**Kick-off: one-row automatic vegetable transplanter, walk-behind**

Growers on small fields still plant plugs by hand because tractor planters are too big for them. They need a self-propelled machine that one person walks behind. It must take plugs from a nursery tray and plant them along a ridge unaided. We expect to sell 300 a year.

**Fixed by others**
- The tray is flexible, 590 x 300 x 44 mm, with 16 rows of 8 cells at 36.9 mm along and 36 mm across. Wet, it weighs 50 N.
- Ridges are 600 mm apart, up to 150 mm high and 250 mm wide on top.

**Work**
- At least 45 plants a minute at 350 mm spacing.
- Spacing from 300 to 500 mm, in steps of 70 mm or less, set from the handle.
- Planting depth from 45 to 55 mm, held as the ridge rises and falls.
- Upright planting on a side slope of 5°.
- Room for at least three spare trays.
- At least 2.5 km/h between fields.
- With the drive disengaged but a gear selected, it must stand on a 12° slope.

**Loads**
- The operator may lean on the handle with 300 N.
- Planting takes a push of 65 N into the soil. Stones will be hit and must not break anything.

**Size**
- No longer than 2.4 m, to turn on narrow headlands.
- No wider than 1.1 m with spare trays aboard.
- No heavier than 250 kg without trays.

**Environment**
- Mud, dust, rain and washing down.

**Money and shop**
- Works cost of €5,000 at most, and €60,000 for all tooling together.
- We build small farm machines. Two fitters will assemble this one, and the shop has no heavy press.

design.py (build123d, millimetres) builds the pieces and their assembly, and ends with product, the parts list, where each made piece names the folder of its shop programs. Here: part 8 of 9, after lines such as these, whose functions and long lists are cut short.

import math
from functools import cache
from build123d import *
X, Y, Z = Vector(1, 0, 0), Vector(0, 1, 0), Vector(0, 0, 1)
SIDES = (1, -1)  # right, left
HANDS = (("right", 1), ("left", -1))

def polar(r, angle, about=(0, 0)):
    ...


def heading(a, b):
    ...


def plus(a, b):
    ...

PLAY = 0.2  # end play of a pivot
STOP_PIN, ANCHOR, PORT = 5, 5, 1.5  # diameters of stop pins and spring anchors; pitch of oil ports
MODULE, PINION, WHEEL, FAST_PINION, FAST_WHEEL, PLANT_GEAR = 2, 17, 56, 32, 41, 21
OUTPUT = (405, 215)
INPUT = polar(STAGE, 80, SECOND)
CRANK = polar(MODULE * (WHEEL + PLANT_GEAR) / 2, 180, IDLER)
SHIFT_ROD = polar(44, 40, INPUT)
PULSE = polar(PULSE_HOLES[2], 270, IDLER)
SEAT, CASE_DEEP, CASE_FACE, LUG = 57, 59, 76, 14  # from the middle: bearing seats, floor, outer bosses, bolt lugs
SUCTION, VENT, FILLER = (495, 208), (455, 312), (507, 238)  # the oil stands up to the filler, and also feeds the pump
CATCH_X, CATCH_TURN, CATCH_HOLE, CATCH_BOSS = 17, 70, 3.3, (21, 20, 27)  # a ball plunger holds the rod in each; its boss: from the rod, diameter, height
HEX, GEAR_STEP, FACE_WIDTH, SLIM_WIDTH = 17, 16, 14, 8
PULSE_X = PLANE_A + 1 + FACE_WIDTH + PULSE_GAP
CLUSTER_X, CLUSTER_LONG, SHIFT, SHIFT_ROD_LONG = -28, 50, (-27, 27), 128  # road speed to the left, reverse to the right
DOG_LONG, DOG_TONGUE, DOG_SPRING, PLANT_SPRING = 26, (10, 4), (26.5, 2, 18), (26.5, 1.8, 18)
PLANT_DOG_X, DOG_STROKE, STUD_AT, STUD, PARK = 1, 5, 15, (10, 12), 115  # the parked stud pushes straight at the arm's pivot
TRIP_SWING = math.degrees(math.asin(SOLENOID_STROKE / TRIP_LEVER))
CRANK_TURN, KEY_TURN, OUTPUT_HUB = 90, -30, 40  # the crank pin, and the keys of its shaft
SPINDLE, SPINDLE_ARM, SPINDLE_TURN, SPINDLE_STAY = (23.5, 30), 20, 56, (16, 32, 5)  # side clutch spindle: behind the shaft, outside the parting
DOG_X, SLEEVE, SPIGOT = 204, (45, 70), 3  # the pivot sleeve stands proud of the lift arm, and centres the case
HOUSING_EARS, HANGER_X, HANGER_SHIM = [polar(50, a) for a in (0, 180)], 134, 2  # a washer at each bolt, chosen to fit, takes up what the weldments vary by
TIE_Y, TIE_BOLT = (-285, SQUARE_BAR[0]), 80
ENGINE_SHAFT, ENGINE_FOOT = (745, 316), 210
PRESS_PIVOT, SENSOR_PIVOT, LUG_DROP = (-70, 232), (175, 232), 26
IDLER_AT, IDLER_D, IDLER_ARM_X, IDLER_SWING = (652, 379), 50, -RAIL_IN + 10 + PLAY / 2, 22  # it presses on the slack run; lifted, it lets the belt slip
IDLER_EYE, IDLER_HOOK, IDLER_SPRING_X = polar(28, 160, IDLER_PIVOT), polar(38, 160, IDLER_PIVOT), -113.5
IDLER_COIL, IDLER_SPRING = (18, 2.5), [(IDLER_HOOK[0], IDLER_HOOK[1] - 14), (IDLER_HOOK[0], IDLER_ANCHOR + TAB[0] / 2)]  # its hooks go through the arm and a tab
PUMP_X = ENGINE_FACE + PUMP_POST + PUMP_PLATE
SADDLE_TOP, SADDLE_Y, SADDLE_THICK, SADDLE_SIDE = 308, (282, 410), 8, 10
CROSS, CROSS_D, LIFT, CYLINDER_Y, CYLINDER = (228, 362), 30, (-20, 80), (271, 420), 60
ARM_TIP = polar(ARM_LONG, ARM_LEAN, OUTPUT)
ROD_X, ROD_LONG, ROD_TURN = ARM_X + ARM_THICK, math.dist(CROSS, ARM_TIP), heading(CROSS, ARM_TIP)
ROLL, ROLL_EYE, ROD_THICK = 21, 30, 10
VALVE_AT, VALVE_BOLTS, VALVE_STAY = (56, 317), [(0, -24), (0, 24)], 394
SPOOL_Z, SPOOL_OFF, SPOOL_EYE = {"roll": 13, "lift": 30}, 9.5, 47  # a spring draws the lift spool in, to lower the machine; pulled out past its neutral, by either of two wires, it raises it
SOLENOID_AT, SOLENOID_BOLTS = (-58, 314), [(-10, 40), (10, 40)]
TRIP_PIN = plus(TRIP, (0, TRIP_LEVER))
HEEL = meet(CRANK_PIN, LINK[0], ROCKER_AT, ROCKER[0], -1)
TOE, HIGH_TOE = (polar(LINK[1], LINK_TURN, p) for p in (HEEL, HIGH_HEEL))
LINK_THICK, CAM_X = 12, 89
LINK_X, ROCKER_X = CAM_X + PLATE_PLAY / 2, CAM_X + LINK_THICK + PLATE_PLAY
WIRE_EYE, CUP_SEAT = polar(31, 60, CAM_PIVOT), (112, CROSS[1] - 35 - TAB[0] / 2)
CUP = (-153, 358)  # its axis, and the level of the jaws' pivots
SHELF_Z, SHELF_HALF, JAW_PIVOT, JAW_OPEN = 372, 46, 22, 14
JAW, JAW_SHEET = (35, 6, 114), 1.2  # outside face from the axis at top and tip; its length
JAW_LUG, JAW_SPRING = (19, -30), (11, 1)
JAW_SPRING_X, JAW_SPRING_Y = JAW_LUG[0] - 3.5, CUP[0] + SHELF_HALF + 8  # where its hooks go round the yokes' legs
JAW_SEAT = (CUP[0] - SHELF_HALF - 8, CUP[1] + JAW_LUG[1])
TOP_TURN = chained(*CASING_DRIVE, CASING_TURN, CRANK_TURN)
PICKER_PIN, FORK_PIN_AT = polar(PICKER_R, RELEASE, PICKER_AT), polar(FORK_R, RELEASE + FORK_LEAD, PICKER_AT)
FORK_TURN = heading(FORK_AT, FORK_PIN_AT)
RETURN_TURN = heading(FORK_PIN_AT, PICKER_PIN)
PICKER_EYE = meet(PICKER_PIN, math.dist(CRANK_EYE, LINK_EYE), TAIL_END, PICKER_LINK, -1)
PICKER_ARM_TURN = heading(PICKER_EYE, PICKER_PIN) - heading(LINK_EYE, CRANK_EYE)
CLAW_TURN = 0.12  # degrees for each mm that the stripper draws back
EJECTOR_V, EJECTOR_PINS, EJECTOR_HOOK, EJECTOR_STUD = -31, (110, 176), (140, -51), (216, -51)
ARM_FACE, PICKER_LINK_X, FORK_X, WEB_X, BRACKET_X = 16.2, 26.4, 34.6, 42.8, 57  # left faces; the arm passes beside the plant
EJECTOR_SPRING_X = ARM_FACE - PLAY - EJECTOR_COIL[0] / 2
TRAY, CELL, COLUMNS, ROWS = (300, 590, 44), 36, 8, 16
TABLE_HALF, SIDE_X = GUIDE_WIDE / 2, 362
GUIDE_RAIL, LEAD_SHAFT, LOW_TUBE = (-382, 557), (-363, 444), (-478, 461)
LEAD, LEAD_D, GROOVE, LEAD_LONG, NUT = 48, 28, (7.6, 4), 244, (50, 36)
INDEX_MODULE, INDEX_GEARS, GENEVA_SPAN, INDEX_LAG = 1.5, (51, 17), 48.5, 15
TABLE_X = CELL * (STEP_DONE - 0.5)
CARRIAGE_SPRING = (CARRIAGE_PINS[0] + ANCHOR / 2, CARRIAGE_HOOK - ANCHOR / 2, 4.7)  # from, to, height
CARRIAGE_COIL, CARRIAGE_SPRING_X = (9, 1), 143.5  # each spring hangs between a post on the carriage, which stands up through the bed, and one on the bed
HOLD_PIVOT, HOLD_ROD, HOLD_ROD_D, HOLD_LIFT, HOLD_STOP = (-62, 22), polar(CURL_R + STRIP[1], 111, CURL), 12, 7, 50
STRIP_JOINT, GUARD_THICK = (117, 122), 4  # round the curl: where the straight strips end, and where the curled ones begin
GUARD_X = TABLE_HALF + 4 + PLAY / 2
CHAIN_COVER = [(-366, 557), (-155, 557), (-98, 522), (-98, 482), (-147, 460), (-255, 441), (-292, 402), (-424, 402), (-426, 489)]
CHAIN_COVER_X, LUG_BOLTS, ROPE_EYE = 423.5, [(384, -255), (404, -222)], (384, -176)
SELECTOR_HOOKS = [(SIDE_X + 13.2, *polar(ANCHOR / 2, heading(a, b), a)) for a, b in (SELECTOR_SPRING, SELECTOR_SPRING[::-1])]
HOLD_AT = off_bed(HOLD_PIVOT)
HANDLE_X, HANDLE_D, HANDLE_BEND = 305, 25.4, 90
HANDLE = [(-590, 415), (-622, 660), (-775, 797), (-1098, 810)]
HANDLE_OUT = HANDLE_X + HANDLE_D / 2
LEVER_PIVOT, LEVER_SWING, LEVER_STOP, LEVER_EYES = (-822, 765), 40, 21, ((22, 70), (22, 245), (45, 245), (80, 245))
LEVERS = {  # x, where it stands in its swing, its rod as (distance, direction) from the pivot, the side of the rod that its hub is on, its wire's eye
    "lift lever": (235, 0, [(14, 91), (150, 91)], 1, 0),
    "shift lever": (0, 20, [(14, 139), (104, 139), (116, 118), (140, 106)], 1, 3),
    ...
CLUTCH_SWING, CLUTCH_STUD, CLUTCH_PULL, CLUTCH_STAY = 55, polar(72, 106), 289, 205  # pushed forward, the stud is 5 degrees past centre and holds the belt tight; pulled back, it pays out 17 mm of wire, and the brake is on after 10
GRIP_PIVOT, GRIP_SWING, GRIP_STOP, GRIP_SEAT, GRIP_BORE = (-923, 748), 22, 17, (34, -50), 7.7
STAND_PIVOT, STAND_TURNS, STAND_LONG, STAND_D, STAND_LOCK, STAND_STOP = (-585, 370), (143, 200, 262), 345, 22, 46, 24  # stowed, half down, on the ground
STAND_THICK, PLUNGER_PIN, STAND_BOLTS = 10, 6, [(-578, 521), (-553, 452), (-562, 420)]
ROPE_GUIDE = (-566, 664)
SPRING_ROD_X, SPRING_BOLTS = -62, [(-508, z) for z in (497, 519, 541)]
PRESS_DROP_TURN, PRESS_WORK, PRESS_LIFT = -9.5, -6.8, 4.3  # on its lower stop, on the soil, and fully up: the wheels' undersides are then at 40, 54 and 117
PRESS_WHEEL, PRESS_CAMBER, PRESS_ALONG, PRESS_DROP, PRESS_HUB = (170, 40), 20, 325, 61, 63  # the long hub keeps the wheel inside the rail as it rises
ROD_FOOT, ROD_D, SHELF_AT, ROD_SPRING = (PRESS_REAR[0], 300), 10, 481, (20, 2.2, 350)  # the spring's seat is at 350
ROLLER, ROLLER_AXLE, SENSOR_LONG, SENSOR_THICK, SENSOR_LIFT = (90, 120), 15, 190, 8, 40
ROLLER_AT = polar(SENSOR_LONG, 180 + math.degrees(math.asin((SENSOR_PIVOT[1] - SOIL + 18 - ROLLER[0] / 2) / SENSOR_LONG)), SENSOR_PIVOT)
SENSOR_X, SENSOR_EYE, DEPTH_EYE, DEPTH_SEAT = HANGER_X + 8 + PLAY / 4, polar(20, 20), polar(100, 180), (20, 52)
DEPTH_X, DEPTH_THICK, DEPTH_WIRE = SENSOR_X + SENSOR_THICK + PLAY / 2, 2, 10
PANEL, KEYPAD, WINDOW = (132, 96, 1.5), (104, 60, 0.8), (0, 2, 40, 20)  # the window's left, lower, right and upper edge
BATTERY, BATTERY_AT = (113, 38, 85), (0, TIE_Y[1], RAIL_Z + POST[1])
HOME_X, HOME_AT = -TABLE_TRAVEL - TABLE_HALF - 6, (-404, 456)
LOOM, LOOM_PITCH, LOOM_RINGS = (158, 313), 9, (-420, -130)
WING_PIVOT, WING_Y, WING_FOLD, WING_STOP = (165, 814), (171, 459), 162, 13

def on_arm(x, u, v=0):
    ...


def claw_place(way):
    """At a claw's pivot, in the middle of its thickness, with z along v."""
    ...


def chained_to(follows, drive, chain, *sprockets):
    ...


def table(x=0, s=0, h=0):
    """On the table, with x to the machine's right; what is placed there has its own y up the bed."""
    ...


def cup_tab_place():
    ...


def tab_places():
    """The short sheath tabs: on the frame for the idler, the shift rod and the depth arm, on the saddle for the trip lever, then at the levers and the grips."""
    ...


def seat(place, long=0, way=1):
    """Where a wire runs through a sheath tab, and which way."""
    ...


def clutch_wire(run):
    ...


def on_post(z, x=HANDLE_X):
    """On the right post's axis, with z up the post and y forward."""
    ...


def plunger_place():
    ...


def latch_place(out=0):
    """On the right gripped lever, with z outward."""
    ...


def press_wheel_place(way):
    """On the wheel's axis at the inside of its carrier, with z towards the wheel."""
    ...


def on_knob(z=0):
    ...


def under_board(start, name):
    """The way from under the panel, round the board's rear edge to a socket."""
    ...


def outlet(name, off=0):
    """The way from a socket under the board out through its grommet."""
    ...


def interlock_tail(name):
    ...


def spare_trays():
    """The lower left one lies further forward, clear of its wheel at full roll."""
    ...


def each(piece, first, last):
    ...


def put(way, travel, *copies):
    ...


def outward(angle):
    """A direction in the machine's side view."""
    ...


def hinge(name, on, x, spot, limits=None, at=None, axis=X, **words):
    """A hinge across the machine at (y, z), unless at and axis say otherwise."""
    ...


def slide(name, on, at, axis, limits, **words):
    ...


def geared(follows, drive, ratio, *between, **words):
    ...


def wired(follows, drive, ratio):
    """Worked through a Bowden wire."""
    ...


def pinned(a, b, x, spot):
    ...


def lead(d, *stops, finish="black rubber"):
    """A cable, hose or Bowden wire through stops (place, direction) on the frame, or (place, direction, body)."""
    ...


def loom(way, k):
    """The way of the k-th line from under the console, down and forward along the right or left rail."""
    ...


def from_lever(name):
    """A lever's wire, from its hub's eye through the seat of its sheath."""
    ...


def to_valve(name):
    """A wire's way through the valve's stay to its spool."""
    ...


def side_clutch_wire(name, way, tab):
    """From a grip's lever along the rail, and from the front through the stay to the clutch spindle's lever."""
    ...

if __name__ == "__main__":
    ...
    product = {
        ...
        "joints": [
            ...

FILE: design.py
            hinge("hold-down", "table", TABLE_X + GUARD_X + GUARD_THICK / 2, HOLD_AT, (0, HOLD_LIFT), axis=-X, after={"hold-down latch": 6}, holds_by=["Plunger pin-2", "Table side-1"]),
            slide("hold-down latch", "hold-down", latch_place().position, X, (0, 6)),
            *[hinge(name, "frame", x + 7 * hand, LEVER_PIVOT, (-at, LEVER_SWING - at), holds_by=[f"Disc spring-{k + len(LEVERS)}", f"Lever hub-{k}"]) for k, (name, (x, at, _, hand, _)) in enumerate(list(LEVERS.items())[:-1], 1)],
            hinge("clutch lever", "frame", LEVERS["clutch lever"][0] + 7, LEVER_PIVOT, (0, CLUTCH_SWING), holds_by=[f"Disc spring-{2 * len(LEVERS)}", "Clutch hub-1"]),
            *[hinge(f"{name} grip", "frame", s * (HANDLE_OUT - 3), GRIP_PIVOT, (0, GRIP_SWING), axis=-X, holds_by="hand") for name, s in HANDS],
            hinge("stand", "frame", HANDLE_OUT + STAND_THICK, STAND_PIVOT, (0, STAND_TURNS[-1] - STAND_TURNS[0]), after={"stand lock": 6}, holds_by=["Plunger pin-1", "Stand plate-1"]),
            slide("stand lock", "stand", plunger_place().position, -X, (0, 6)),
            hinge("press", "frame", HANGER_X + 9, PRESS_PIVOT, (PRESS_DROP_TURN, PRESS_LIFT), axis=-X, posed=True),
            hinge("spring rod", "press", SPRING_ROD_X, ROD_FOOT),
            *[hinge(f"{name} press wheel", "press", 0, (0, 0), at=(press_wheel_place(s) * Pos(0, 0, PRESS_HUB / 2)).position, axis=Plane(press_wheel_place(s)).z_dir) for name, s in HANDS],
            hinge("sensor", "frame", HANGER_X + 9, SENSOR_PIVOT, (0, SENSOR_LIFT), axis=-X, holds_by="load"),  # it floats on the soil
            hinge("roller", "sensor", 0, ROLLER_AT),
            hinge("depth arm", "frame", DEPTH_X + DEPTH_THICK / 2, SENSOR_PIVOT),
            slide("lift spool", "frame", (VALVE_AT[0] + SPOOL_OFF, VALVE_AT[1] + 20, SADDLE_TOP + SPOOL_Z["lift"]), Y, (0, 14)),
            slide("stop knob", "frame", on_knob().position, -Plane(on_knob()).z_dir, (0, 3), holds_by=["Stop knob-1", "Stop switch-1"]),
            hinge("right wing", "frame", WING_PIVOT[0], (WING_Y[0], WING_PIVOT[1]), (0, WING_FOLD), axis=Y),
            hinge("left wing", "frame", -WING_PIVOT[0], (WING_Y[0], WING_PIVOT[1]), (0, WING_FOLD), axis=Y, after={"right wing": WING_FOLD}),
            slide("wing tray", "left wing", spare_trays()[2].position, Y, (0, TRAY[1] + 30), loose=True),  # the tray only lies on the wing, and is lifted off before it folds
        ],
        "loops": [
            pinned("fork", "cluster", CLUSTER_X + SLIM_WIDTH + 2.7, INPUT),
            pinned("lift rod", "right swing", ROD_X + 5, ARM_TIP),
            pinned("tilt", "left swing", -ROD_X - ROLL_EYE / 2, ARM_TIP),
            pinned("solenoid", "trip", SOLENOID_AT[0], TRIP_PIN) | {"type": "slot", "along": list(Z)},
            pinned("lower link", "rocker", -ROCKER_X - 4, HEEL),
            pinned("upper link", "carrier", -LINK_X - 4, HIGH_TOE),
            pinned("picker fork", "picker", FORK_X + 4, FORK_PIN_AT) | {"type": "slot", "along": [0, *polar(1, FORK_TURN)]},
            pinned("picker link", "picker arm", ARM_FACE + 5, PICKER_EYE),
            pinned("spring rod", "frame", SPRING_ROD_X, (ROD_FOOT[0], SHELF_AT + 1.5)) | {"type": "slot", "along": list(Z)},
        ],

        "couples": [
            # The power runs from the engine to the crank, against the order of this list, which has the working gear in and all three dogs engaged
            geared("planting gear", "crank", 1, "Planting gear-1", "Planting dog-1"),
            geared("idler", "planting gear", -PLANT_GEAR / WHEEL, "Slip wheel-1", "Planting gear-1"),
            geared("output", "idler", -1, "Output wheel-1", "Gear wheel-3"),
            geared("third", "output", -WHEEL / PINION, "Pinion-3", "Output wheel-1"),
            geared("second", "third", -WHEEL / PINION, "Pinion-2", "Gear wheel-2"),
            geared("reverse", "second", -WHEEL / PINION, "Pinion-1", "Gear wheel-1"),
            geared("input", "second", -WHEEL / PINION, "Sliding pinion-1", "Gear wheel-1"),
            *[geared(f"{name} sprocket", "output", 1, f"Drive sprocket-{k}", f"Wheel dog-{k}") for k, (name, s) in enumerate(HANDS, 1)],
            *[{"follows": f"{name} wheel", "drive": f"{name} sprocket", "between": [f"Axle sprocket-{k}", f"Drive sprocket-{k}"], "belt": f"Wheel chain-{k}"} for k, (name, s) in enumerate(HANDS, 1)],
            {"follows": "engine", "drive": "input", "between": ["Engine pulley-1", "Input pulley-1"], "belt": "Belt-1"},  # it slips while the idler is lifted
            wired("left jaw", "cup lever", JAW_OPEN / 13.5),
            geared("right jaw", "left jaw", 1, "Jaw yoke-1", "Jaw yoke-2"),
            chained_to("top shaft", "crank", "Casing chain-1", "Sprocket-1", "Crank sprocket-1"),
            chained_to("picker", "top shaft", "Picker chain-1", "Sprocket-3", "Sprocket-2"),
            chained_to("feed shaft", "top shaft", "Table chain-1", "Feed sprocket-1", "Sprocket-4"),
            *[geared(f"{name} claw", "ejector", -s * CLAW_TURN, f"Needle-{k}", "Stripper-1") for k, (name, s) in enumerate(HANDS, 1)],  # the mean ratio of a claw in its slot
            geared("lead", "geneva", -INDEX_GEARS[0] / INDEX_GEARS[1], "Index pinion-1", "Index gear-1"),
            geared("table", "lead", -LEAD / 360, "Shuttle-1", "Lead sleeve-1"),  # one pass in the right-hand groove; it dwells and turns back at each end
            wired("fork", "shift lever", SHIFT[0] / (LEVER_SWING / 2)),
            wired("depth arm", "depth lever", -LEVER_EYES[1][0] / math.hypot(*DEPTH_EYE)),
            wired("lift spool", "sensor", math.radians(math.hypot(*SENSOR_EYE))),  # for the depth as set; the depth arm's turn adds to it, and the lift lever's wire overrides it
            wired("idler arm", "clutch lever", IDLER_SWING / CLUTCH_SWING),  # the mean ratio of a crank that goes over centre
            *[wired(f"{name} spindle", f"{name} grip", SPINDLE_TURN / GRIP_SWING) for name, s in HANDS],
        ],
        "followers": [
            *[{"joint": f"{name} dog", "between": [f"Wheel dog-{k}", f"Clutch spindle-{k}"], "toward": -1} for k, (name, s) in enumerate(HANDS, 1)],
            {"joint": "cup lever", "between": ["Cup lever-1", "Cup cam-1"], "toward": -1},
            {"joint": "detent", "between": ["Detent ball-1", "Shift rod-1"], "toward": -1},
            {"joint": "ejector", "between": ["Ejector-1", "Ejector cam-1"], "toward": 1},
            {"joint": "geneva", "between": ["Geneva wheel-1", "Geneva pin-1", "Geneva pin-2"], "pushed": True},
            {"joint": "feed", "between": ["Feed peg-1", "Striker-1", "Striker-2"], "toward": -1},
        ],
        "springs": [
            {"copy": "Planting spring-1", "from": ["planting dog", [PLANT_DOG_X - DOG_LONG, *CRANK]], "to": ["crank", [PLANT_DOG_X - DOG_LONG - DOG_SPRING[2], *CRANK]]},
            *[{"copy": f"Dog spring-{k}", "from": [f"{name} dog", [s * (DOG_X + DOG_LONG), *OUTPUT]], "to": ["output", [s * (DOG_X + DOG_LONG + DOG_SPRING[2]), *OUTPUT]]} for k, (name, s) in enumerate(HANDS, 1)],
            {"copy": "Idler spring-1", "from": ["idler arm", [IDLER_SPRING_X, *IDLER_SPRING[0]]], "to": ["frame", [IDLER_SPRING_X, *IDLER_SPRING[1]]]},
            {"copy": "Jaw spring-1", **{end: [f"{name} jaw", [s * JAW_SPRING_X, JAW_SPRING_Y, CUP[1] + JAW_LUG[1]]] for end, (name, s) in zip(("to", "from"), HANDS)}},
            {"copy": "Ejector spring-1", "from": ["ejector", on_arm(EJECTOR_SPRING_X, *EJECTOR_HOOK)], "to": ["picker arm", on_arm(EJECTOR_SPRING_X, EJECTOR_STUD[0] - ANCHOR / 2, EJECTOR_STUD[1])]},
            *[{"copy": f"Bellows-{k}", "from": ["table", [s * NUT[1] / 2, *LEAD_SHAFT]], "to": ["frame", [s * SIDE_X, *LEAD_SHAFT]]} for k, s in enumerate(SIDES, 1)],  # they stretch like springs, but only keep the soil out
            *[{"copy": f"Carriage spring-{k}", "from": ["feed", list(table(s * CARRIAGE_SPRING_X, *CARRIAGE_SPRING[::2]).position)], "to": ["table", list(table(s * CARRIAGE_SPRING_X, *CARRIAGE_SPRING[1:]).position)]} for k, s in enumerate(SIDES, 1)],
            {"copy": "Selector spring-1", "from": ["frame", list(SELECTOR_HOOKS[0])], "to": ["frame", list(SELECTOR_HOOKS[1])]},
            {"copy": "Rod spring-1", "from": ["spring rod", [SPRING_ROD_X, ROD_FOOT[0], ROD_SPRING[2]]], "to": ["frame", [SPRING_ROD_X, ROD_FOOT[0], SHELF_AT]]},
        ],
        "bends": [
            ["Belt-1", "Idler-1"],
            *[[f"Scraper-{k}", f"Jaw yoke-{k}"] for k in (1, 2)],  # the jaws themselves only squeeze the rubber lips, by under 1
            ["Feed finger-1", "Tray-1"],  # the carriage's finger also rides over the cells on its way back, and the strips curl the empty end of the tray
            *[[copy, "Tray-1"] for copy in each("Tray detent", 1, 2)],
        ],
        "drives": [
            # The engine's 8.5 N m come through 21.4 to 1 and are shared with the wheels; the torque limiter lets 49 N m reach the crank. With the main clutch out, the idler arm brakes the input pulley.
            {"joint": "crank", "by": ["Engine-1", "Engine shaft-1"], "rated": 40, "peak": 49, "speed": 504},
            {"joint": "lift", "by": ["Lift cylinder-1", "Lift piston-1"], "rated": 7500, "peak": 8700, "speed": 23, "brake": True},  # 6 and 7 MPa; the hold valve locks it
            {"joint": "tilt", "by": ["Roll cylinder-1", "Roll piston-1"], "rated": 3600, "peak": 4200, "speed": 37, "brake": True},  # it pulls, on its ring side
            {"joint": "solenoid", "by": ["Solenoid-1", "Solenoid plunger-1"], "rated": 15, "peak": 21, "speed": 200},
        ],
        "tools": [
            {"on": "Cup shelf-1", "at": [0, CUP[0], CUP[1] - JAW[2]], "payload_kg": 0.03},
            {"on": "Needle block-1", "at": on_arm(0, 0), "payload_kg": 0.03},
        ],
        # Supply: the engine's coil and regulator charge the battery (12 V, 3 A); from its 7.5 A fuse the rail runs through one pole of the stop switch to J1.
        # The other pole earths the ignition, so the knob stops engine, pump and solenoid without software. The board makes 5 V, 30 mA, for itself.
        # The battery's minus goes to J1 and to the frame, which is the engine's earth.
        # J2: planting solenoid, 3 A for 0.1 s a plant, switched by Q1 with a freewheel diode; without current the planting clutch opens.
        # J3: travel pulse switch on the gearbox, fed in series through the interlock switches at the shift and lift levers, so that no pulse comes in reverse, in road gear or lifted.
        # J4: table home switch. J5: keypad. J6: display.
        # Engine, gearbox, cup and the valves of both cylinders are worked by Bowden wires, whose sheaths are seated on tabs and stays; those of shift, depth and roll push and pull.
        "cables": [
            lead(6, (Vector(BATTERY_AT) + (44, -25, 77), -Y), ((50, -640, 470), (0, -0.4, 1)), ((96, -785, 720), (0, -0.1, 1)), (on_knob(-34).position, Plane(on_knob()).z_dir)),  # battery to stop switch
            lead(3, *outlet("supply", -1.7), ((80, -812, 735), (-1, 0.6, 0)), ((62, -790, 770), (0, 0.3, 1)), ((on_knob(-28) * Pos(-9.5, 0, 0)).position, X)),  # J1 to stop switch
            lead(3, *outlet("supply", 1.7), ((70, -790, 690), (-0.1, 0.3, -1)), ((38, -640, 470), (0, 0.4, -1)), (Vector(BATTERY_AT) + (26, -25, 77), Y)),  # J1 to minus
            lead(5, (Vector(BATTERY_AT) + (23, -22, 77), (-1, -1, 0)), ((-40, -570, 335), (-1, 0, -0.6)), (Vector(BATTERY_AT) + (-TIE_BOLT, -5, 7), (0, 1, -0.6))),  # minus to frame
            lead(5, (Vector(BATTERY_AT) + (47, -22, 77), (0.6, -1, 0)), ((84, -575, 335), (1, 0, -0.4)), ((108, -520, 320), Y), ((108, -380, 320), Y), ((140, -330, 320), (1, 1, 0)), ((LOOM[0] - 6, -250, 309), Y), ((LOOM[0] - 4, 30, 300), Y), ((LOOM[0] - 3, 100, 296), Y), ((155, 180, 308), Y), ((118, 270, 312), Y), ((116, 400, 312), Y), ((114, 600, 330), Y), ((100, 649, 330), Y)),  # charging coil
            lead(5, ((on_knob(-28) * Pos(9.5, 0, 0)).position, X), ((150, -785, 730), -Z), *loom(1, 5), ((162, 200, 400), (0, 1, 0.2)), ((158, 400, 420), Y), ((110, 560, 422), (-0.3, 1, -0.3)), ((90, 656, 360), Y)),  # ignition earth
            lead(5, *outlet("solenoid"), *loom(-1, 0), ((-156, 200, 311), Y), ((-130, 264, 312), (1, 0.6, 0)), ((-119, 325, 330), (0, 1, 0.3)), ((-110, 385, 360), (1, 0.3, 0.5)), ((-80, 365, 380), (1, -0.6, 0)), ((SOLENOID_AT[0], SOLENOID_AT[1] + 20, SADDLE_TOP + 32), -Z)),  # solenoid
            lead(5, *outlet("travel"), ((60, -835, 660), -X), ((-55, -835, 672), (-1, 0, 0.6)), (interlock_tail("shift lever"), X)),  # J3 to the gear interlock
            lead(5, (interlock_tail("shift lever"), (-1, -0.5, 0)), ((-50, -860, 675), (0.3, -0.3, -1)), ((90, -865, 670), X), (interlock_tail("lift lever"), X)),  # on to the lift interlock
            lead(5, (interlock_tail("lift lever"), (-1, 0.5, 0)), *loom(1, 0), ((154, 180, 314), Y), ((128, 272, 318), (-1, 0.8, 0)), ((114, 290, 280), -Z), ((114, 293, 200), -Z), ((PULSE_X + 40, *PULSE), -X)),  # and to the travel pulse switch
            lead(4, *outlet("home"), ((0, -760, 600), (-1, 0.6, -0.6)), ((-250, -580, 490), (-0.5, 1, 0)), ((-354, -440, 470), (0, 1, -0.2)), ((HOME_X - 40, *HOME_AT), (1, 0.7, 0))),  # table home
            lead(1, *under_board((-22, 22, PANEL[2]), "keypad")),  # the keypad's flat tail
            lead(2, *under_board((12, 11, -5), "display")),
            lead(5, *from_lever("shift lever"), *loom(1, 4), ((158, 130, 396), Y), ((160, 270, 402), Y), ((195, 500, 395), Y), seat(tab_places()[1], 0, -1), ((CLUSTER_X + SLIM_WIDTH + PLAY + SHIFT_ROD_LONG, *SHIFT_ROD), -X, "fork")),
            lead(5, *from_lever("lift lever"), *loom(1, 2), ((151, 125, 392), (0, 1, 0.3)), ((100, 290, 420), (-0.6, 1, 0)), ((60, 400, 400), (0, 1, -0.4)), ((60.5, 426, 362), -Z), *to_valve("lever")),
            lead(5, *from_lever("depth lever"), ((-20, -690, 580), (1, 0.3, -0.6)), *loom(1, 1)[1:3], ((LOOM[0] + LOOM_PITCH, -90, LOOM[1] + 4), (0, 1, 0.3)), ((176, 25, 368), Y), seat(tab_places()[2], 0, -1), ((DEPTH_X + DEPTH_THICK + 3, *plus(SENSOR_PIVOT, DEPTH_EYE)), -Z, "depth arm")),
            lead(5, ((DEPTH_X + DEPTH_WIRE, *plus(SENSOR_PIVOT, polar(4, 90, SENSOR_EYE))), Z, "sensor"), ((DEPTH_X + DEPTH_WIRE, *plus(SENSOR_PIVOT, DEPTH_SEAT)), Z, "depth arm"), ((154, 215, 326), (-0.2, 1, 0.2)), ((135, 276, 352), (-0.3, 0.2, 1)), ((105, 320, 408), (-0.4, 1, 0)), ((72, 400, 400), (0, 1, -0.4)), ((70.5, 426, 362), -Z), *to_valve("sensor")),  # sensor to lift spool
            lead(5, (clutch_wire(4), (0, *polar(1, CLUTCH_PULL)), "clutch lever"), (clutch_wire(CLUTCH_STAY + 10), (0, *polar(1, CLUTCH_PULL))), *loom(-1, 4), ((-158, 130, 394), (0, 1, 0.1)), ((-137, 400, 440), (0.4, 1, 0.5)), ((-133, 535, 515), Y), seat(tab_places()[0], 0, -1), ((IDLER_ARM_X - 3, *IDLER_EYE), (0.2, 0, -1), "idler arm")),
            lead(5, *from_lever("throttle lever"), *loom(-1, 5), ((-167, 200, 400), (0, 1, 0.1)), ((-137, 375, 445), (0.6, 1, 0.4)), ((-95, 480, 482), Y), ((-95, 650, 482), Y), ((-70, 690, 470), X)),
            lead(5, ((HANDLE_X + 10, *plus(polar(69, heading(*HANDLE[2:]), HANDLE[2]), (0, -22))), Y), ((270, -760, 690), (-0.6, 0.5, -1)), ((176, -600, 350), (-0.1, 0.6, -1)), *loom(1, -1)[1:3], ((162, 0, 306), Y), ((160, 200, 318), Y), ((112, 320, 334), (-0.2, 1, 0)), ((98, 405, 326), (-0.5, 1, 0)), ((72, 420, 321), -X), *to_valve("roll")),  # thumb lever to roll spool
            lead(5, *from_lever("planting lever"), *loom(-1, 1), ((-165, 150, 316), Y), ((-140, 272, 322), (1, 0.6, 0)), ((-119, 330, 318), Y), ((-102, 366, 325), X), seat(tab_places()[3]), ((-CASE_FACE - 8, *TRIP_PIN), -Y, "trip")),  # trips the clutch by hand, to fill the cup at the start of a row
            *[side_clutch_wire(name, s, tab) for (name, s), tab in zip(HANDS, tab_places()[-2:])],
            lead(4, ((-CASE_FACE - 3, *polar(8, 150, WIRE_EYE)), outward(150), "cup lever"), seat(cup_tab_place(), 1, -1), ((-95, -60, 465), (-0.2, -1, 0), "upper link"), ((-CAM_X - 22, *plus(JAW_SEAT, (0, 30))), -Z, "carrier"), ((-CAM_X, *JAW_SEAT), X, "carrier"), ((-JAW_LUG[0] - 8, *JAW_SEAT), X, "left jaw")),  # opens the jaws
            lead(4, ((126, ENGINE_SHAFT[0] - 50, ENGINE_SHAFT[1] + 30), (0.5, -1, 0.2)), ((215, 300, 440), (0.25, -1, 0.2)), ((320, 0, 490), (0.3, -1, 0.3)), ((ROPE_EYE[0], ROPE_EYE[1], CHAIN_COVER[0][1] + 19.5), (0.3, -1, 0.3)), ((on_post(ROPE_GUIDE[1] - 4) * Pos(32, HANDLE_D / 2 + 8, 0)).position, (0, -1, -0.1)), finish="dark grey plastic"),  # starter rope
            lead(8, ((-PUMP_X - 44, ENGINE_SHAFT[0] - 28, ENGINE_SHAFT[1]), -Y), ((-165, 500, 370), (0, -1, 0.3)), ((-110, 440, 425), (1, -0.3, 0.3)), ((60, 440, 432), (1, -0.2, -0.1)), ((116, 385, 358), (0, -1, -0.5)), ((VALVE_AT[0] + 16, VALVE_AT[1] + 10, SADDLE_TOP + 34), -X)),  # pump to valve
            lead(10, ((CASE_FACE + 8.5, *polar(24, 60, SUCTION)), (0, *polar(1, 60))), ((86, 590, 230), (0, 1, -0.6)), ((30, 645, 185), -X), ((-135, 700, 178), (-1, 0.5, 0)), ((-PUMP_X - 44, ENGINE_SHAFT[0], ENGINE_SHAFT[1] - 26), Z)),  # sump to pump
            lead(8, ((VALVE_AT[0] + 16, VALVE_AT[1] - 14, SADDLE_TOP + 34), X), ((128, 345, 345), (0.1, 1, 0)), ((CASE_FACE + 8.5, *polar(24, 140, VENT)), (0, *polar(1, 320)))),  # valve to sump
            lead(8, ((VALVE_AT[0], VALVE_AT[1] + 6, SADDLE_TOP + 42), Z), ((28, 365, 420), (-1, 1.6, 0)), ((0, 405, CROSS[1] + CYLINDER / 2), -Z)),  # valve to lift cylinder
            *[lead(8, ((VALVE_AT[0] + 8, VALVE_AT[1] - 9 + 5 * s, SADDLE_TOP + 42), Z), ((10, 290 + 6 * s, 430), (-1, -0.5, 0)), ((-120, 240 + 6 * s, 450), -X), ((-ROD_X - ROLL_EYE / 2, *polar(20, ROD_TURN + 90, polar(74 + 44 * s, ROD_TURN, CROSS))), -Z, "roll barrel")) for s in SIDES],  # valve to roll cylinder
        ],
        "order": [
            {"put": ["Gearbox left-1"]},
            put(X, 15, *each("Gearbox dowel", 1, 2)),
            *[step for k, shaft in enumerate([*each("Layshaft", 1, 4), "Input shaft-1"], 1) for step in (
                {"group": f"shaft {k}", "steps": [{"put": [shaft]}, put(-X, 65, f"Shim-{k}"), put(-X, 65, f"Layshaft race-{k}", f"Layshaft ring-{k}")]},
                put(X, 120, f"@shaft {k}"),
            )],
            {"group": "output shaft", "steps": [{"put": ["Output shaft-1"]}, put(-X, 210, "Shaft race-1", "Shaft ring-1")]},
            put(X, 265, "@output shaft"),
            {"group": "crank shaft", "steps": [{"put": ["Crank shaft-1"]}, put(-X, 40, "Backstop race-1", "Backstop ring-1")]},
            put(X, 95, "@crank shaft"),
            put(X, 320, "Output spacer-1"),
            put(Y, 10, "Output key-1"),
            put(X, 130, "Road wheel-1"),
            put(X, 130, *each("Long spacer", 1, 4)),
            put(X, 80, *each("Short spacer", 1, 2)),
            put(X, 65, "Short spacer-3"),
            {"group": "cluster", "steps": [
                {"put": ["Sliding pinion-1"]},
                {"group": "shifter weldment", "steps": [
                    {"put": ["Shift fork-1"]},
                    put(X, 10, "Shift rod-1"),
                ]},
                put(-X, 20, "@shifter weldment"),
                put(-X, 15, "Road pinion-1"),
            ]},
            put(X, 130, "@cluster"),
            put(X, 180, "Crank spacer-1"),
            put(X, 135, "Planting spring-1"),
            put(outward(KEY_TURN), 10, "Dog key-1"),
            {"group": "planting dog", "steps": [
                {"put": ["Planting dog-1"]},
                put(outward(PARK), 20, "Stop stud-1"),
            ]},
            put(X, 115, "@planting dog"),
            {"put": ["Circlip-1"], "in_place": "opened"},
            put(-X, 15, "Trip seal-1"),
            put(X, 160, "Trip spacer-1"),
            put(X, 290, "Trip arm-1"),
            {"group": "trip weldment", "steps": [
                {"put": ["Trip spindle-1"]},
                put(X, 115, "Trip lever-1"),
            ]},
            put(-X, 110, "@trip weldment"),
            {"put": ["Trip arm pin-1"], "path": [[0, *polar(-26, PARK - TRIP_SWING)], [140, 0, 0]]},
            {"group": "limiter", "steps": [
                {"put": ["Limiter hub-1"]},
                put(-X, 40, "Slip wheel-1"),
                put(-X, 25, "Limiter nut-1"),
            ]},
            put(X, 85, "@limiter"),
            put(X, 130, "Planting gear-1"),
            put(X, 65, "Gear wheel-1"),
            put(X, 65, *each("Pinion", 1, 2)),
            put(X, 240, *each("Gear wheel", 2, 3)),
            put(X, 35, "Pinion-3"),
            put(X, 50, *each("Short spacer", 4, 5)),
            put(X, 35, "Reverse gear-1"),
            put(X, 250, "Output wheel-1"),
            put(X, 45, *each("Shim", 6, 10)),
            *[put(X, 50, f"Layshaft race-{k}", f"Layshaft ring-{k}") for k in range(6, 11)],
            *[put(X, 210, f"Shaft race-{k}", f"Shaft ring-{k}") for k in (2, 3)],
            put(X, 265, "Gearbox right-1"),
            put(X, 90, *each("Gearbox screw", 1, 10)),
            put(-X, 50, "Input seal-1"),
            put(X, 195, "Shaft seal-1"),
            put(-X, 195, "Shaft seal-2"),
            put(X, 55, "Shaft seal-3"),
            put(-X, 25, "Shaft seal-4"),
            put(X, 55, "Rod seal-1"),
            put(outward(CATCH_TURN), 30, "Shift detent-1", "Detent ball-1"),
            put(X, 25, "Proximity switch-1"),
            put(X, 25, "Switch lock nut-1"),
            put(X, 15, "Banjo-1", "Banjo-2"),
            put(-X, 15, "Drain plug-1"),
            put(-X, 15, "Filler plug-1"),
            put(-X, 15, "Breather-1"),
            put(X, 15, *each("Gearbox dowel", 3, 4)),
            put(-X, 15, *each("Gearbox dowel", 5, 6)),
            {"group": "right housing weldment", "steps": [
                {"put": ["Axle housing-1"]},
                put(X, 85, "Housing flange-1"),
                put(X, 20, "Housing ear-1"),
            ]},
            put(X, 190, "@right housing weldment"),
            {"group": "left housing weldment", "steps": [
                {"put": ["Axle housing-2"]},
                put(-X, 85, "Housing flange-2"),
                put(-X, 20, "Housing ear-2"),
            ]},
            put(-X, 190, "@left housing weldment"),
            put(X, 95, *each("Housing screw", 1, 4)),
            put(-X, 95, *each("Housing screw", 5, 8)),
            put(X, 175, "Pivot bush-1"),
            put(X, 140, "Pivot bush-2"),
            put(X, 120, "Pivot seal-1"),
            put(-X, 175, "Pivot bush-3"),
            put(-X, 140, "Pivot bush-4"),
            put(-X, 120, "Pivot seal-2"),
            put(X, 50, "Planting casing-1"),
            put(X, 60, *each("Flange screw", 1, 3)),
            {"put": ["Crank key-1"], "path": [[0, *polar(10, KEY_TURN)], [25, 0, 0]]},
            {"group": "crank sprocket", "steps": [
                {"put": ["Crank sprocket-1"]},
                put(outward(KEY_TURN + 90), 20, "Set screw-1"),
            ]},
            put(X, 25, "@crank sprocket"),
            put((0, 0.9943, 0.1069), 10, "Shaft key-1"),
            put(-X, 40, "Input pulley-1"),
            put((0, 0.1069, -0.9943), 55, "Set screw-3"),
            {"group": "frame weldment", "steps": [
                {"put": ["Frame rail-1"]},
                put(Y, 10, "Frame rail-2"),
                put(Z, 10, *each("Frame tie", 1, 2)),
                put(X, 10, "Hanger-1"),
                put(-X, 10, "Hanger-2"),
                put(X, 10, "Cheek-1"),
                put(-X, 10, "Cheek-2"),
                put(X, 10, "Cheek boss-1"),
                put(-X, 10, "Cheek boss-2"),
                put(Z, 10, "Engine plate-1"),
                put(X, 10, "Frame lug-1"),
                put(-X, 10, "Frame lug-2"),
                put(X, 10, "Frame lug-3"),
                put(Z, 10, *each("Post", 1, 6)),
                put(Z, 10, *each("Upright", 1, 2)),
                put(Z, 10, *each("Upright cap", 1, 2)),
                put(Z, 10, *each("Bonnet tab", 1, 4)),
                put(X, 30, *each("Post sleeve", 1, 2)),
                put(-X, 30, *each("Post sleeve", 3, 4)),
                put(Z, 10, "Pivot boss-1"),
                put(Z, 10, "Idler bracket-1"),
                put(X, 10, "Guard lug-1"),
                put(Z, 10, "Hood stay-1"),
                put(Z, 35, *each("Loom ring", 1, 4)),
                put(-Y, 10, *each("Sheath tab", 1, 2)),
                put(Z, 10, "Sheath tab-3"),
                put(X, 10, "Sheath tab-11"),
            ]},
            put(Z, 55, "@frame weldment"),
            put(-Z, 40, *each("Seat washer", 2, 5)),
            put(X, 25, *each("Hanger bolt", 1, 2)),
            put(-X, 25, *each("Hanger bolt", 3, 4)),
            {"group": "top shaft", "steps": [
                {"put": ["Top shaft-1"]},
                put(outward(TOP_TURN), 10, "Shaft key-2"),
                put(-X, 30, "Sprocket-1"),
                put(outward(TOP_TURN + 90), 25, "Set screw-2"),
            ]},
            put(X, 70, "@top shaft"),
            {"put": ["Casing chain-1"], "in_place": "wound"},
            {"put": ["Casing tensioner-1"], "in_place": "opened"},
            {"put": ["Casing lid-1"], "path": [[1, 0, 0], [0, 0, -330]]},
            put(X, 20, *each("Lid bolt", 1, 6)),
            {"group": "picker", "steps": [
                {"put": ["Picker plate-1"]},
                put(X, 85, "Picker housing-1"),
                put(-X, 10, "Fork bracket-1"),
                put(-X, 10, "Fork boss-1"),
                put(X, 10, "Side bush-1"),
                put(X, 15, "Picker bush-1"),
                put(-X, 15, "Picker bush-2"),
                put(-X, 12, "Fork bush-1"),
                put(X, 12, "Fork bush-2"),
                {"group": "picker shaft", "steps": [
                    {"put": ["Picker shaft-1"]},
                    put((0, -0.5878, -0.809), 10, "Web key-1"),
                    {"group": "picker crank weldment", "steps": [
                        {"put": ["Picker crank-1"]},
                        put(X, 35, "Fork pin-1"),
                    ]},
                    put(X, 140, "@picker crank weldment"),
                    put((0, 0.809, -0.5878), 15, "Set screw-4"),
                    put(-X, 20, "Link bush-1"),
                    {"group": "return crank weldment", "steps": [{"put": ["Return crank-1"]}, put(X, 35, "Arm pin-1")]},
                    put(-X, 15, "@return crank weldment"),
                    put(outward(RETURN_TURN + 90), 35, "Trip arm pin-2"),
                ]},
                put(-X, 110, "@picker shaft"),
            ]},
            put(X, 400, "@picker"),
            put(X, 20, *each("Lid bolt", 7, 10)),
            put(-X, 15, "Hole plug-1"),
            {"group": "press wheels", "steps": [
                {"put": ["Press frame-1"]},
                put(X, 20, "Press ear-1"),
                put(-X, 20, "Press ear-2"),
                put((-0.9397, -0.0154, 0.3417), 290, "Wheel carrier-1"),
                put((0.9397, -0.0154, 0.3417), 290, "Wheel carrier-2"),
                put(Z, 55, "Rod lug-1"),
                put(X, 10, "Wiper lug-1"),
                put(-X, 10, "Wiper lug-2"),
                put(Z, 155, *each("Press wheel", 1, 2)),
                {"put": ["Wheel pivot-1"], "path": [[-135.32, -2.22, 49.2], [29.07, -3.59, 79.79]]},
                {"put": ["Wheel pivot-2"], "path": [[135.32, -2.22, 49.2], [-29.07, -3.59, 79.79]]},
                {"group": "right wiper", "steps": [{"put": ["Wiper-1"]}, put(X, 10, "Wiper blade-1")]},
                put(X, 10, "@right wiper"),
                {"group": "left wiper", "steps": [{"put": ["Wiper-2"]}, put(-X, 10, "Wiper blade-2")]},
                put(-X, 10, "@left wiper"),
                put(X, 15, *each("Short bolt", 1, 2)),
                put(-X, 15, *each("Short bolt", 3, 4)),
            ]},
            put((0, -0.999, -0.045), 490, "@press wheels"),
            put(X, 15, "Stop pin-1"),
            {"group": "sensor", "steps": [
                {"put": ["Sensor arm-1"]},
                put(-X, 10, "Roller axle-1"),
                put(-X, 150, "Collar-1"),
                put(-X, 140, "Roller-1"),
                put(-X, 20, "Collar-2"),
                put(Z, 10, "Set screw-5"),
                put(-Z, 10, "Set screw-6"),
            ]},
            put(X, 15, "Large washer-15"),
            put(X, 190, "@sensor"),
            put(X, 20, "Arm pivot-1"),
            put(-X, 20, "Arm pivot-2"),
            put(X, 15, "Depth arm-1"),
            put(X, 30, "Eye pivot-2"),
            put(X, 15, "Wire stud-2"),
            {"group": "right arm weldment", "steps": [
                {"put": ["Pivot sleeve-1"]},
                put(X, 15, "Lift arm-1"),
                put(X, 15, "Right journal-1"),
            ]},
            put(X, 170, "@right arm weldment"),
            {"group": "left arm weldment", "steps": [
                {"put": ["Pivot sleeve-2"]},
                put(X, 75, "Lift arm-2"),
                put(-X, 15, "Left journal-1"),
            ]},
            put(-X, 170, "@left arm weldment"),
            {"group": "right case", "steps": [
                {"put": ["Swing case-1"]},
                put(X, 30, "Shaft race-4", "Shaft ring-4"),
                put(X, 30, "Axle race-1", "Axle ring-1"),
                put(-X, 15, "Gearbox dowel-7"),
            ]},
            put(X, 100, "@right case"),
            {"group": "left case", "steps": [
                {"put": ["Swing case-2"]},
                put(-X, 30, "Shaft race-5", "Shaft ring-5"),
                put(-X, 30, "Axle race-2", "Axle ring-2"),
                put(X, 15, "Gearbox dowel-8"),
            ]},
            put(-X, 100, "@left case"),
            put(X, 15, "Gearbox dowel-9", "Gearbox dowel-11"),
            put(-X, 15, "Gearbox dowel-10", "Gearbox dowel-12"),
            put(X, 30, "Rear axle-1"),
            put(-X, 30, "Rear axle-2"),
            {"put": ["Axle key-1"], "path": [[0.0, -17.7, 42.46], [10.0, 0.0, 0.0]]},
            {"put": ["Axle key-2"], "path": [[0.0, -17.7, 42.46], [-10.0, 0.0, 0.0]]},
            {"group": "right axle sprocket", "steps": [
                {"put": ["Axle sprocket-1"]},
                put((0, -0.923, -0.3847), 50, "Axle set screw-1"),
            ]},
            put(X, 205, "@right axle sprocket"),
            {"group": "left axle sprocket", "steps": [
                {"put": ["Axle sprocket-2"]},
                put((0, 0.923, 0.3847), 50, "Axle set screw-2"),
            ]},
            put(-X, 205, "@left axle sprocket"),
            put(X, 85, "Drive sprocket-1"),
            put(-X, 85, "Drive sprocket-2"),
            *[{"put": [copy], "in_place": "opened"} for copy in each("Circlip", 2, 3)],
            {"put": ["Wheel chain-1"], "in_place": "wound"},
            {"put": ["Wheel chain-2"], "in_place": "wound"},
            {"put": ["Wheel tensioner-1"], "in_place": "opened"},
            {"put": ["Wheel tensioner-2"], "in_place": "opened"},
            put(Y, 10, *each("Dog key", 2, 3)),
            put(X, 60, "Wheel dog-1"),
            put(-X, 60, "Wheel dog-2"),
            put(X, 35, "Dog spring-1"),
            put(-X, 35, "Dog spring-2"),
            {"group": "right cover", "steps": [
                {"put": ["Swing cover-1"]},
                put(-X, 35, "Axle race-3", "Axle ring-3"),
            ]},
            put(X, 200, "@right cover"),
            {"group": "left cover", "steps": [
                {"put": ["Swing cover-2"]},
                put(X, 35, "Axle race-4", "Axle ring-4"),
            ]},
            put(-X, 200, "@left cover"),
            put(X, 165, "Axle seal-1"),
            put(-X, 170, "Axle seal-2"),
            put(X, 80, *each("Gearbox screw", 11, 17)),
            put(-X, 80, *each("Gearbox screw", 18, 24)),
            put(X, 110, *each("Head screw", 1, 3)),
            put(-X, 110, *each("Head screw", 4, 6)),
            put(X, 60, "Spindle stay-1"),
            put(-X, 60, "Spindle stay-2"),
            put(X, 110, "Stay screw-1"),
            put(-X, 110, "Stay screw-2"),
            {"group": "right spindle weldment", "steps": [
                {"put": ["Clutch spindle-1"]},
                put((0, -0.0367, 0.9993), 10, "Spindle lever-1"),
            ]},
            put((0, -0.0367, 0.9993), 120, "@right spindle weldment") | {"aside": {"Wheel dog-1": [6.3, 0, 0], "Dog spring-1": [6.3, 0, 0]}},
            {"group": "left spindle weldment", "steps": [
                {"put": ["Clutch spindle-2"]},
                put((0, -0.0367, 0.9993), 10, "Spindle lever-2"),
            ]},
            put((0, -0.0367, 0.9993), 120, "@left spindle weldment") | {"aside": {"Wheel dog-2": [-6.3, 0, 0], "Dog spring-2": [-6.3, 0, 0]}},
            put(X, 15, "Shaft race-6", "Shaft ring-6"),
            put(-X, 20, "Shaft race-7", "Shaft ring-7"),
            put(X, 10, "Large washer-1"),
            put(-X, 10, "Large washer-2"),
            put(X, 20, "End bolt-1"),
            put(-X, 20, "End bolt-2"),
            put(X, 15, "Bearing cap-1"),
            put(-X, 15, "Bearing cap-2"),
            put(X, 15, *each("Cover bolt", 1, 3)),
            put(-X, 20, *each("Cover bolt", 4, 6)),
            {"group": "lift unit", "steps": [
                {"put": ["Saddle-1"]},
                put(X, 10, "Saddle side-1"),
                put(-X, 10, "Saddle side-2"),
                put(X, 10, "Cylinder cheek-1"),
                put(-X, 10, "Cylinder cheek-2"),
                put(Z, 15, "Box plate-1"),
                put(-Y, 180, "Box plate-2"),
                put(Z, 10, "Sheath tab-4"),
                put(-X, 10, "Long sheath tab-1"),
                put(-Y, 185, "Crosshead-1"),
                put(Y, 200, "Lift cylinder-1", "Lift piston-1"),
                put(Z, 90, "Solenoid-1", "Solenoid plunger-1"),
                put(Z, 90, *each("Solenoid screw", 1, 2)),
                put(Z, 90, *each("Large washer", 16, 19)),
                put(X, 25, *each("Saddle bolt", 1, 2)),
                put(-X, 25, *each("Saddle bolt", 3, 4)),
                put(X, 40, "Valve block-1", "Lift spool-1"),
                put(Z, 55, *each("Valve screw", 1, 2)),
            ]},
            {"put": ["@lift unit"], "path": [[0.0, -16.0, 0.0], [0.0, 0.0, 330.0]]},
            {"put": ["Large washer-20"], "path": [[0, 0, -40], [30, 0, 0]]},
            put(-Z, 120, "Large washer-21"),
            put(Y, 120, "Large washer-22"),
            {"put": ["Shim bolt-1"], "path": [[28, 0, 0], [0, 10, 0]]},
            {"put": ["Shim bolt-2"], "path": [[28, 0, 0], [0, 0, -10]]},
            {"put": ["Shim bolt-3"], "path": [[28, 0, 0], [0, 10, 0]]},
            {"put": ["Saddle bolt-5"], "path": [[-32.0, 0.0, 0.0], [0.0, 10.0, 0.0]]},
            {"put": ["Saddle bolt-6"], "path": [[-32.0, 0.0, 0.0], [0.0, 0.0, -10.0]]},
            {"put": ["Saddle bolt-7"], "path": [[-32.0, 0.0, 0.0], [0.0, 10.0, 0.0]]},
            put(-X, 35, "Trip pin-1"),
            put(outward(KEY_TURN), 10, "Cam key-1"),
            {"put": ["Cup cam-1"], "path": [[-35.0, 0.0, 0.0], [0.0, 0.0, -10.0]]},
            put(Z, 60, "Cup lever-1"),
            {"put": ["Lever pivot-1"], "path": [[-35.0, 0.0, 0.0], [0.0, 0.0, 10.0]]},
            {"group": "links", "steps": [
                {"put": ["Rocker-1"]},
                put(-X, 15, *each("Cup bush", 4, 6)),
                {"group": "lower link", "steps": [{"put": ["Lower link-1"]}, put(-X, 15, *each("Cup bush", 1, 2))]},
                put(X, 15, "@lower link"),
                {"group": "upper link", "steps": [{"put": ["Upper link-1"]}, put(-X, 15, "Cup bush-3")]},
                put(X, 15, "@upper link"),
                put(-X, 25, *each("Cup pivot", 3, 4)),
            ]},
            {"put": ["@links"], "path": [[0, -30, 0], [0, 0, -400]]},
            {"put": ["Cup pivot-1"], "path": [[213.0, 0.0, 0.0], [0.0, 0.0, 10.0]]},
            {"put": ["Cup pivot-2"], "path": [[-40, 0, 0], [0, 0, -135]]},
            put(X, 325, "Cross shaft-1"),
            put(Z, 105, "Cross shaft pin-1"),
            put(Z, 350, "Set screw-14"),
            put(X, 15, "Lift rod-1"),
            put(-X, 40, "Roll cylinder-1", "Roll piston-1"),
            put(X, 10, "Large washer-3"),
            put(-X, 10, "Large washer-4"),
            put(X, 10, "Large washer-5"),
            put(-X, 10, "Large washer-6"),
            put(X, 15, "Journal bolt-1"),
            put(-X, 20, "Journal bolt-2"),
            put(X, 15, "Journal bolt-3"),
            put(-X, 15, "Journal bolt-4"),
            put(Z, 300, "Idler spring-1"),
            {"group": "idler", "steps": [
                {"put": ["Idler arm-1"]},
                put(X, 10, "Brake shoe-1"),
                put(X, 40, "Tie bolt-7"),
                put(X, 10, "Idler-1"),
                put(X, 40, "Idler screw-1"),
            ]},
            put(Z, 70, "@idler"),
            {"put": ["Link pivot-1"], "path": [[83.0, 0.0, 0.0], [0.0, 20.0, 0.0]]},
            {"group": "engine", "steps": [
                {"put": ["Engine-1", "Engine shaft-1"]},
                put(Y, 10, *each("Engine key", 1, 2)),
                put(-X, 70, "Engine pulley-1"),
                put(-Z, 35, "Set screw-7"),
            ]},
            put(Z, 10, "@engine"),
            put(-Z, 10, *each("Large washer", 7, 10)),
            put(-Z, 25, *each("Saddle bolt", 8, 11)),
            {"put": ["Belt-1"], "in_place": "wound"},
            put(-X, 80, *each("Pump post", 1, 3)),
            put(-X, 40, "Pump plate-1"),
            put(-X, 40, *each("Lid bolt", 12, 14)),
            put(-X, 40, "Pump-1", "Pump sleeve-1"),
            put(-X, 60, *each("Flange screw", 4, 5)),
            put(-X, 70, "Belt guard-1"),
            put(-X, 15, *each("Guard bolt", 1, 2)),
            put(Z, 10, "Battery tray-1"),
            put(Z, 20, "Battery-1"),
            put(Z, 90, "Battery strap-1"),
            put(Z, 130, *each("Strap bolt", 1, 2)),
            put(-Z, 65, *each("Small nut", 1, 2)),
            {"group": "cup", "steps": [
                {"put": ["Carrier-1"]},
                put(Z, 10, "Cup shelf-1"),
                put(Z, 10, "Funnel-1"),
                {"group": "right jaw weldment", "steps": [
                    {"put": ["Jaw-1"]},
                    put((0.9671, 0, -0.2544), 45, "Jaw yoke-1"),
                ]},
                put((0.9671, 0, -0.2544), 50, "@right jaw weldment"),
                {"group": "left jaw weldment", "steps": [
                    {"put": ["Jaw-2"]},
                    put((-0.9671, 0, -0.2544), 45, "Jaw yoke-2"),
                ]},
                {"put": ["@left jaw weldment"], "path": [[-15, 0, 0], [0, 0, -130]]},
                put(Y, 15, "Jaw pivot-1"),
                put(-Y, 15, "Jaw pivot-2"),
                put(Y, 15, "Jaw pivot-3"),
                put(-Y, 15, "Jaw pivot-4"),
                {"put": ["Jaw nut-1"], "path": [[0.0, -16.0, 0.0], [30.0, 0.0, 0.0]]},
                {"put": ["Jaw nut-2"], "path": [[0.0, 16.0, 0.0], [30.0, 0.0, 0.0]]},
                {"put": ["Jaw nut-3"], "path": [[0.0, -8.0, 0.0], [75.0, 0.0, 0.0]]},
                {"put": ["Jaw nut-4"], "path": [[0.0, 8.0, 0.0], [75.0, 0.0, 0.0]]},
                put(Y, 10, "Jaw spring-1"),
            ]},
            put(-Z, 235, "@cup"),
            put(-X, 20, "Cup pivot-5"),
            put(-X, 320, "Cup pivot-6"),
            {"group": "scraper", "steps": [
                {"put": ["Scraper arm-1"]},
                put(Y, 40, *each("Scraper", 1, 2)),
                put(Y, 40, *each("Scraper clamp", 1, 2)),
                put(-Z, 20, *each("Cover bolt", 7, 10)),
            ]},
            put(-Z, 65, "@scraper"),
            put(Z, 40, *each("Tie bolt", 1, 2)),
            put(-Z, 215, *each("Small nut", 3, 4)),
            put((0, 0.9945, 0.1045), 10, "Shaft key-3"),
            {"put": ["Shaft key-4"], "path": [[0.0, -195.73, -269.4], [10.0, 0.0, 0.0]]},
            put(X, 290, *each("Sprocket", 2, 3)),
            {"put": ["Set screw-8"], "path": [[0.0, 19.55, -185.98], [10.0, 0.0, 0.0]]},
            put((0, -0.809, 0.5878), 255, "Set screw-9"),
            {"put": ["Picker chain-1"], "in_place": "wound"},
            {"group": "picker fork", "steps": [{"put": ["Picker fork-1"]}, put(X, 15, "Fork bush-4")]},
            put(outward(FORK_TURN + 180), 100, "@picker fork"),
            {"put": ["Fork pivot-1"], "path": [[32, 0, 0], [0, 0, 50]]},
            put(-X, 10, "Picker link-1"),
            {"put": ["Tail pivot-1"], "path": [[18, 0, 0], [0, 0, 140]]},

            {"group": "picker arm", "steps": [
                {"put": ["Picker arm-1"]},
                put((0, -0.4707, -0.8823), 10, "Needle block-1"),
                {"group": "ejector weldment", "steps": [
                    {"put": ["Ejector-1"]},
                    put((0, -0.4707, -0.8823), 10, "Stripper-1"),
                ]},
                put(-X, 70, "@ejector weldment"),
                put(-X, 15, *each("Ejector guide", 1, 2)),
                *[{"put": [f"Needle-{k}"], "path": [list(Plane(claw_place(s)).y_dir * 12), [0, *polar(60, PICKER_ARM_TURN + 90)]]} for k, s in enumerate(SIDES, 1)],
                put(outward(PICKER_ARM_TURN + 90), 15, *each("Ejector guide", 3, 4)),
                put(-X, 15, "Link bush-2", "Fork bush-3"),
                put(-X, 10, "Spring anchor-1"),
                put(-X, 15, "Ejector spring-1"),
            ]},
            {"put": ["@picker arm"], "path": [[-111.0, 0.0, 0.0], [0.0, 0.0, 10.0]]},
            put(-X, 25, "Needle arm pivot-1"),
            put(-X, 130, "Ejector cam-1"),
            {"put": ["Cross pin-1"], "path": [[0.0, 395.26, -210.89], [0.0, 0.0, 45.0]]},
            put(X, 35, *each("Cover post", 1, 2)),
            put(X, 15, "Short bolt-8"),
            put(X, 285, "Picker cover-1"),
            put(X, 15, *each("Cover bolt", 11, 12)),
            put(X, 10, "Hole plug-2"),
            put(X, 255, "Shaft sleeve-1"),
            {"group": "feeder", "steps": [
                {"put": ["Square bar-1"]},
                put(-Z, 10, *each("Upright cap", 3, 4)),
                put(X, 10, "Low tube-1"),
                put(X, 690, "Switch lug-1"),
                put(Z, 10, "Handle-1"),
                put(X, 50, "Handle bracket-1"),
                put(-X, 50, "Handle bracket-2"),
                put(X, 660, "Lever tube-1"),
                put(X, 115, "Lever plate-1"),
                put(-X, 345, *each("Lever plate", 2, 3)),
                put(-Y, 355, *each("Lever plate", 4, 6)),
                put((0, -0.9336, -0.3584), 300, "Wire stay-1"),
                put((0.9976, 0.0157, 0.068), 10, "Console tab-1"),
                put((-0.9976, 0.0157, 0.068), 10, "Console tab-2"),
                put(X, 10, "Grip bracket-1"),
                put(-X, 10, "Grip bracket-2"),
                put(-X, 10, "Sheath tab-9"),
                put(X, 10, "Sheath tab-10"),
                put(Z, 10, "Sheath tab-5"),
                put(-Z, 10, *each("Sheath tab", 6, 8), "Long sheath tab-2"),
                put(-X, 10, *each("Switch lug", 2, 3)),
                put(X, 20, "Hook-1"),
                put((0, 0.9916, 0.1295), 10, "Rope bracket-1"),
                put(Z, 10, "Spring post-1"),
                put(X, 10, "Side plate-1"),
                put(-X, 10, "Side plate-2"),
                put(Z, 10, "Brace-1"),
                put(Z, 10, "Cover lug-1"),
                put(X, 10, *each("Side bush", 2, 3)),
                put(-X, 10, "Side bush-4"),
                put(X, 10, "Side bush-5"),
                put(-X, 10, "Side bush-6"),
                {"group": "table", "steps": [
                    {"put": ["Bed-1"]},
                    put((0, -0.809, -0.5878), 10, "Nut bar-1"),
                    put(-X, 10, *each("Strip rod", 1, 2)),
                    put(-X, 245, *each("Tray strip", 1, 2)),
                    put(X, 10, "Table side-1"),
                    put(-X, 10, "Table side-2"),
                    put(X, 10, "Rail boss-1"),
                    put(-X, 10, "Rail boss-2"),
                    put((0, 0.809, 0.5878), 20, *each("Tray fence", 1, 2)),
                    put(X, 25, "Rail bush-1"),
                    put(-X, 25, "Rail bush-2"),
                    {"group": "hold-down", "steps": [
                        {"put": ["Hold rod-1"]},
                        put((0, -0.809, -0.5878), 20, *each("Hold strip", 1, 2)),
                        put(X, 10, "Leaf guard-1"),
                        put(-X, 10, "Leaf guard-2"),
                        put((0, 0.9981, -0.0618), 60, *each("Guard grip", 1, 2)),
                    ]},
                    put((0, 0.809, 0.5878), 120, "@hold-down"),
                    put(X, 20, "Guard pivot-1", "Stop pin-6"),
                    put(-X, 20, "Guard pivot-2", "Stop pin-7"),
                    put(X, 15, "Latch nut-1"),
                    put(X, 30, "Plunger body-2", "Plunger pin-2"),
                    put((0, -0.809, -0.5878), 15, "Feed finger-1"),
                    put((0, -0.809, -0.5878), 10, *each("Finger screw", 1, 2)),
                    put((0, -0.809, -0.5878), 15, *each("Tray detent", 1, 2)),
                    put((0, -0.809, -0.5878), 10, *each("Finger screw", 5, 8)),
                    {"group": "carriage", "steps": [
                        {"put": ["Carriage-1"]},
                        put((0, 0.809, 0.5878), 10, "Feed finger-2"),
                        put((0, 0.809, 0.5878), 20, *each("Finger screw", 3, 4)),
                        put((0, -0.809, -0.5878), 10, "Feed peg-1"),
                    ]},
                    {"put": ["@carriage"], "path": [[0.0, 0.0, -78.0], [0.0, -179.27, 246.75]]},
                    *[{"put": each("Carriage guide", k, k + 1), "path": [[0, 12.14, 8.82], [-s * 30, 0, 0], [0, 80.9, 58.78]]} for k, s in ((1, 1), (3, -1))],
                    put((0, -0.809, -0.5878), 15, *each("Feed buffer", 1, 2)),
                    *[{"put": [f"Short bolt-{k}"], "path": [[0, 12.14, 8.82], [-s * 30, 0, 0], [0, 80.9, 58.78]]} for k, s in ((25, 1), (26, -1))],
                    put((0, 0.809, 0.5878), 10, *each("Spring anchor", 2, 3), *each("Long anchor", 3, 4)),
                    put((0, 0.809, 0.5878), 10, *each("Carriage spring", 1, 2)),
                    {"group": "lead nut", "steps": [
                        {"put": ["Lead sleeve-1"]},
                        put(X, 155, "Lead nut-1"),
                        put((0, -0.809, -0.5878), 20, "Shuttle-1"),
                    ]},
                    {"put": ["@lead nut"], "path": [[0.0, 41.14, -56.63], [275.0, 0.0, 0.0]]},
                    put((0, -0.809, -0.5878), 20, *each("Cover bolt", 13, 14)),
                    put(X, 545, "Guide rail-1"),
                    put(X, 50, "Rail sleeve-1"),
                    put(-X, 50, "Rail sleeve-2"),
                    put(-Z, 10, "Short set screw-1"),
                    put(Z, 10, "Short set screw-2"),
                ]},
                put(Z, 140, "@table"),
                put(X, 20, "End bolt-3"),
                put(-X, 20, "End bolt-4"),
                {"put": ["Return cam-1"], "path": [[202.0, 0.0, 0.0], [0.0, 10.0, 0.0]]},
                put(Y, 15, "Return cam-2"),
                put(X, 760, "Lead shaft-1"),
                {"put": ["Cross pin-2"], "path": [[0.0, 25.08, 18.22], [0.0, -440.84, 606.76]]},
                {"put": ["Cross pin-3"], "path": [[0.0, 50.16, 36.44], [0.0, -815.0, 0.0]]},
                {"put": ["Bellows-1"], "in_place": "threaded"},
                {"put": ["Cross pin-4"], "path": [[0.0, 50.16, 36.44], [0.0, -815.0, 0.0]]},
                {"put": ["Bellows-2"], "in_place": "threaded"},
                put(-Y, 790, *each("Striker", 1, 2)),
                put(X, 760, "Feed shaft-1"),
                put((0, 0.6561, -0.7547), 25, *each("Cross pin", 5, 6)),
                put(-X, 20, *each("Collar", 3, 4)),
                put(-Z, 10, *each("Set screw", 10, 11)),
                put(X, 25, "Index pinion-1"),
                put((0, -0.809, -0.5878), 30, "Pinion pin-1"),
                {"group": "geneva", "steps": [
                    {"put": ["Index gear-1"]},
                    put(X, 10, "Geneva wheel-1"),
                ]},
                put(X, 50, "@geneva"),
                put(X, 30, "Geneva pivot-1"),
                put(X, 45, "Driver spacer-1"),
                put((0, -0.753, -0.658), 40, "Feed key-1"),
                put(X, 40, "Locking disc-1"),
                {"group": "geneva crank", "steps": [
                    {"put": ["Geneva crank-1"]},
                    put(X, 15, *each("Geneva pin", 1, 2)),
                ]},
                put(X, 30, "@geneva crank"),
            ]},
            {"put": ["@feeder"], "path": [[162.0, 0.0, 0.0], [0.0, 0.0, 40.0]]},
            {"put": each("Bar bolt", 1, 2), "path": [[0, 0, -35], [60, 0, 0], [0, -640, 0]]},
            {"put": each("Bar bolt", 3, 4), "path": [[0, 0, -35], [-60, 0, 0], [0, -640, 0]]},
            put(Z, 420, "Cross nut-11", "Cross nut-13"),
            {"put": ["Cross nut-12", "Cross nut-14"], "path": [[0, 0, 30], [0, -640, 0]]},
            {"put": ["End bolt-5"], "path": [[-474.0, 0.0, 0.0], [0.0, 10.0, 0.0]]},
            put((0, 0.9945, 0.1045), 10, "Shaft key-5"),
            put(X, 25, "Sprocket-4"),
            put(X, 25, "Feed sprocket-1"),
            put((0, 0.1045, -0.9945), 25, "Set screw-12"),
            put((0, -0.658, 0.753), 45, "Set screw-13"),
            {"put": ["Table chain-1"], "in_place": "wound"},
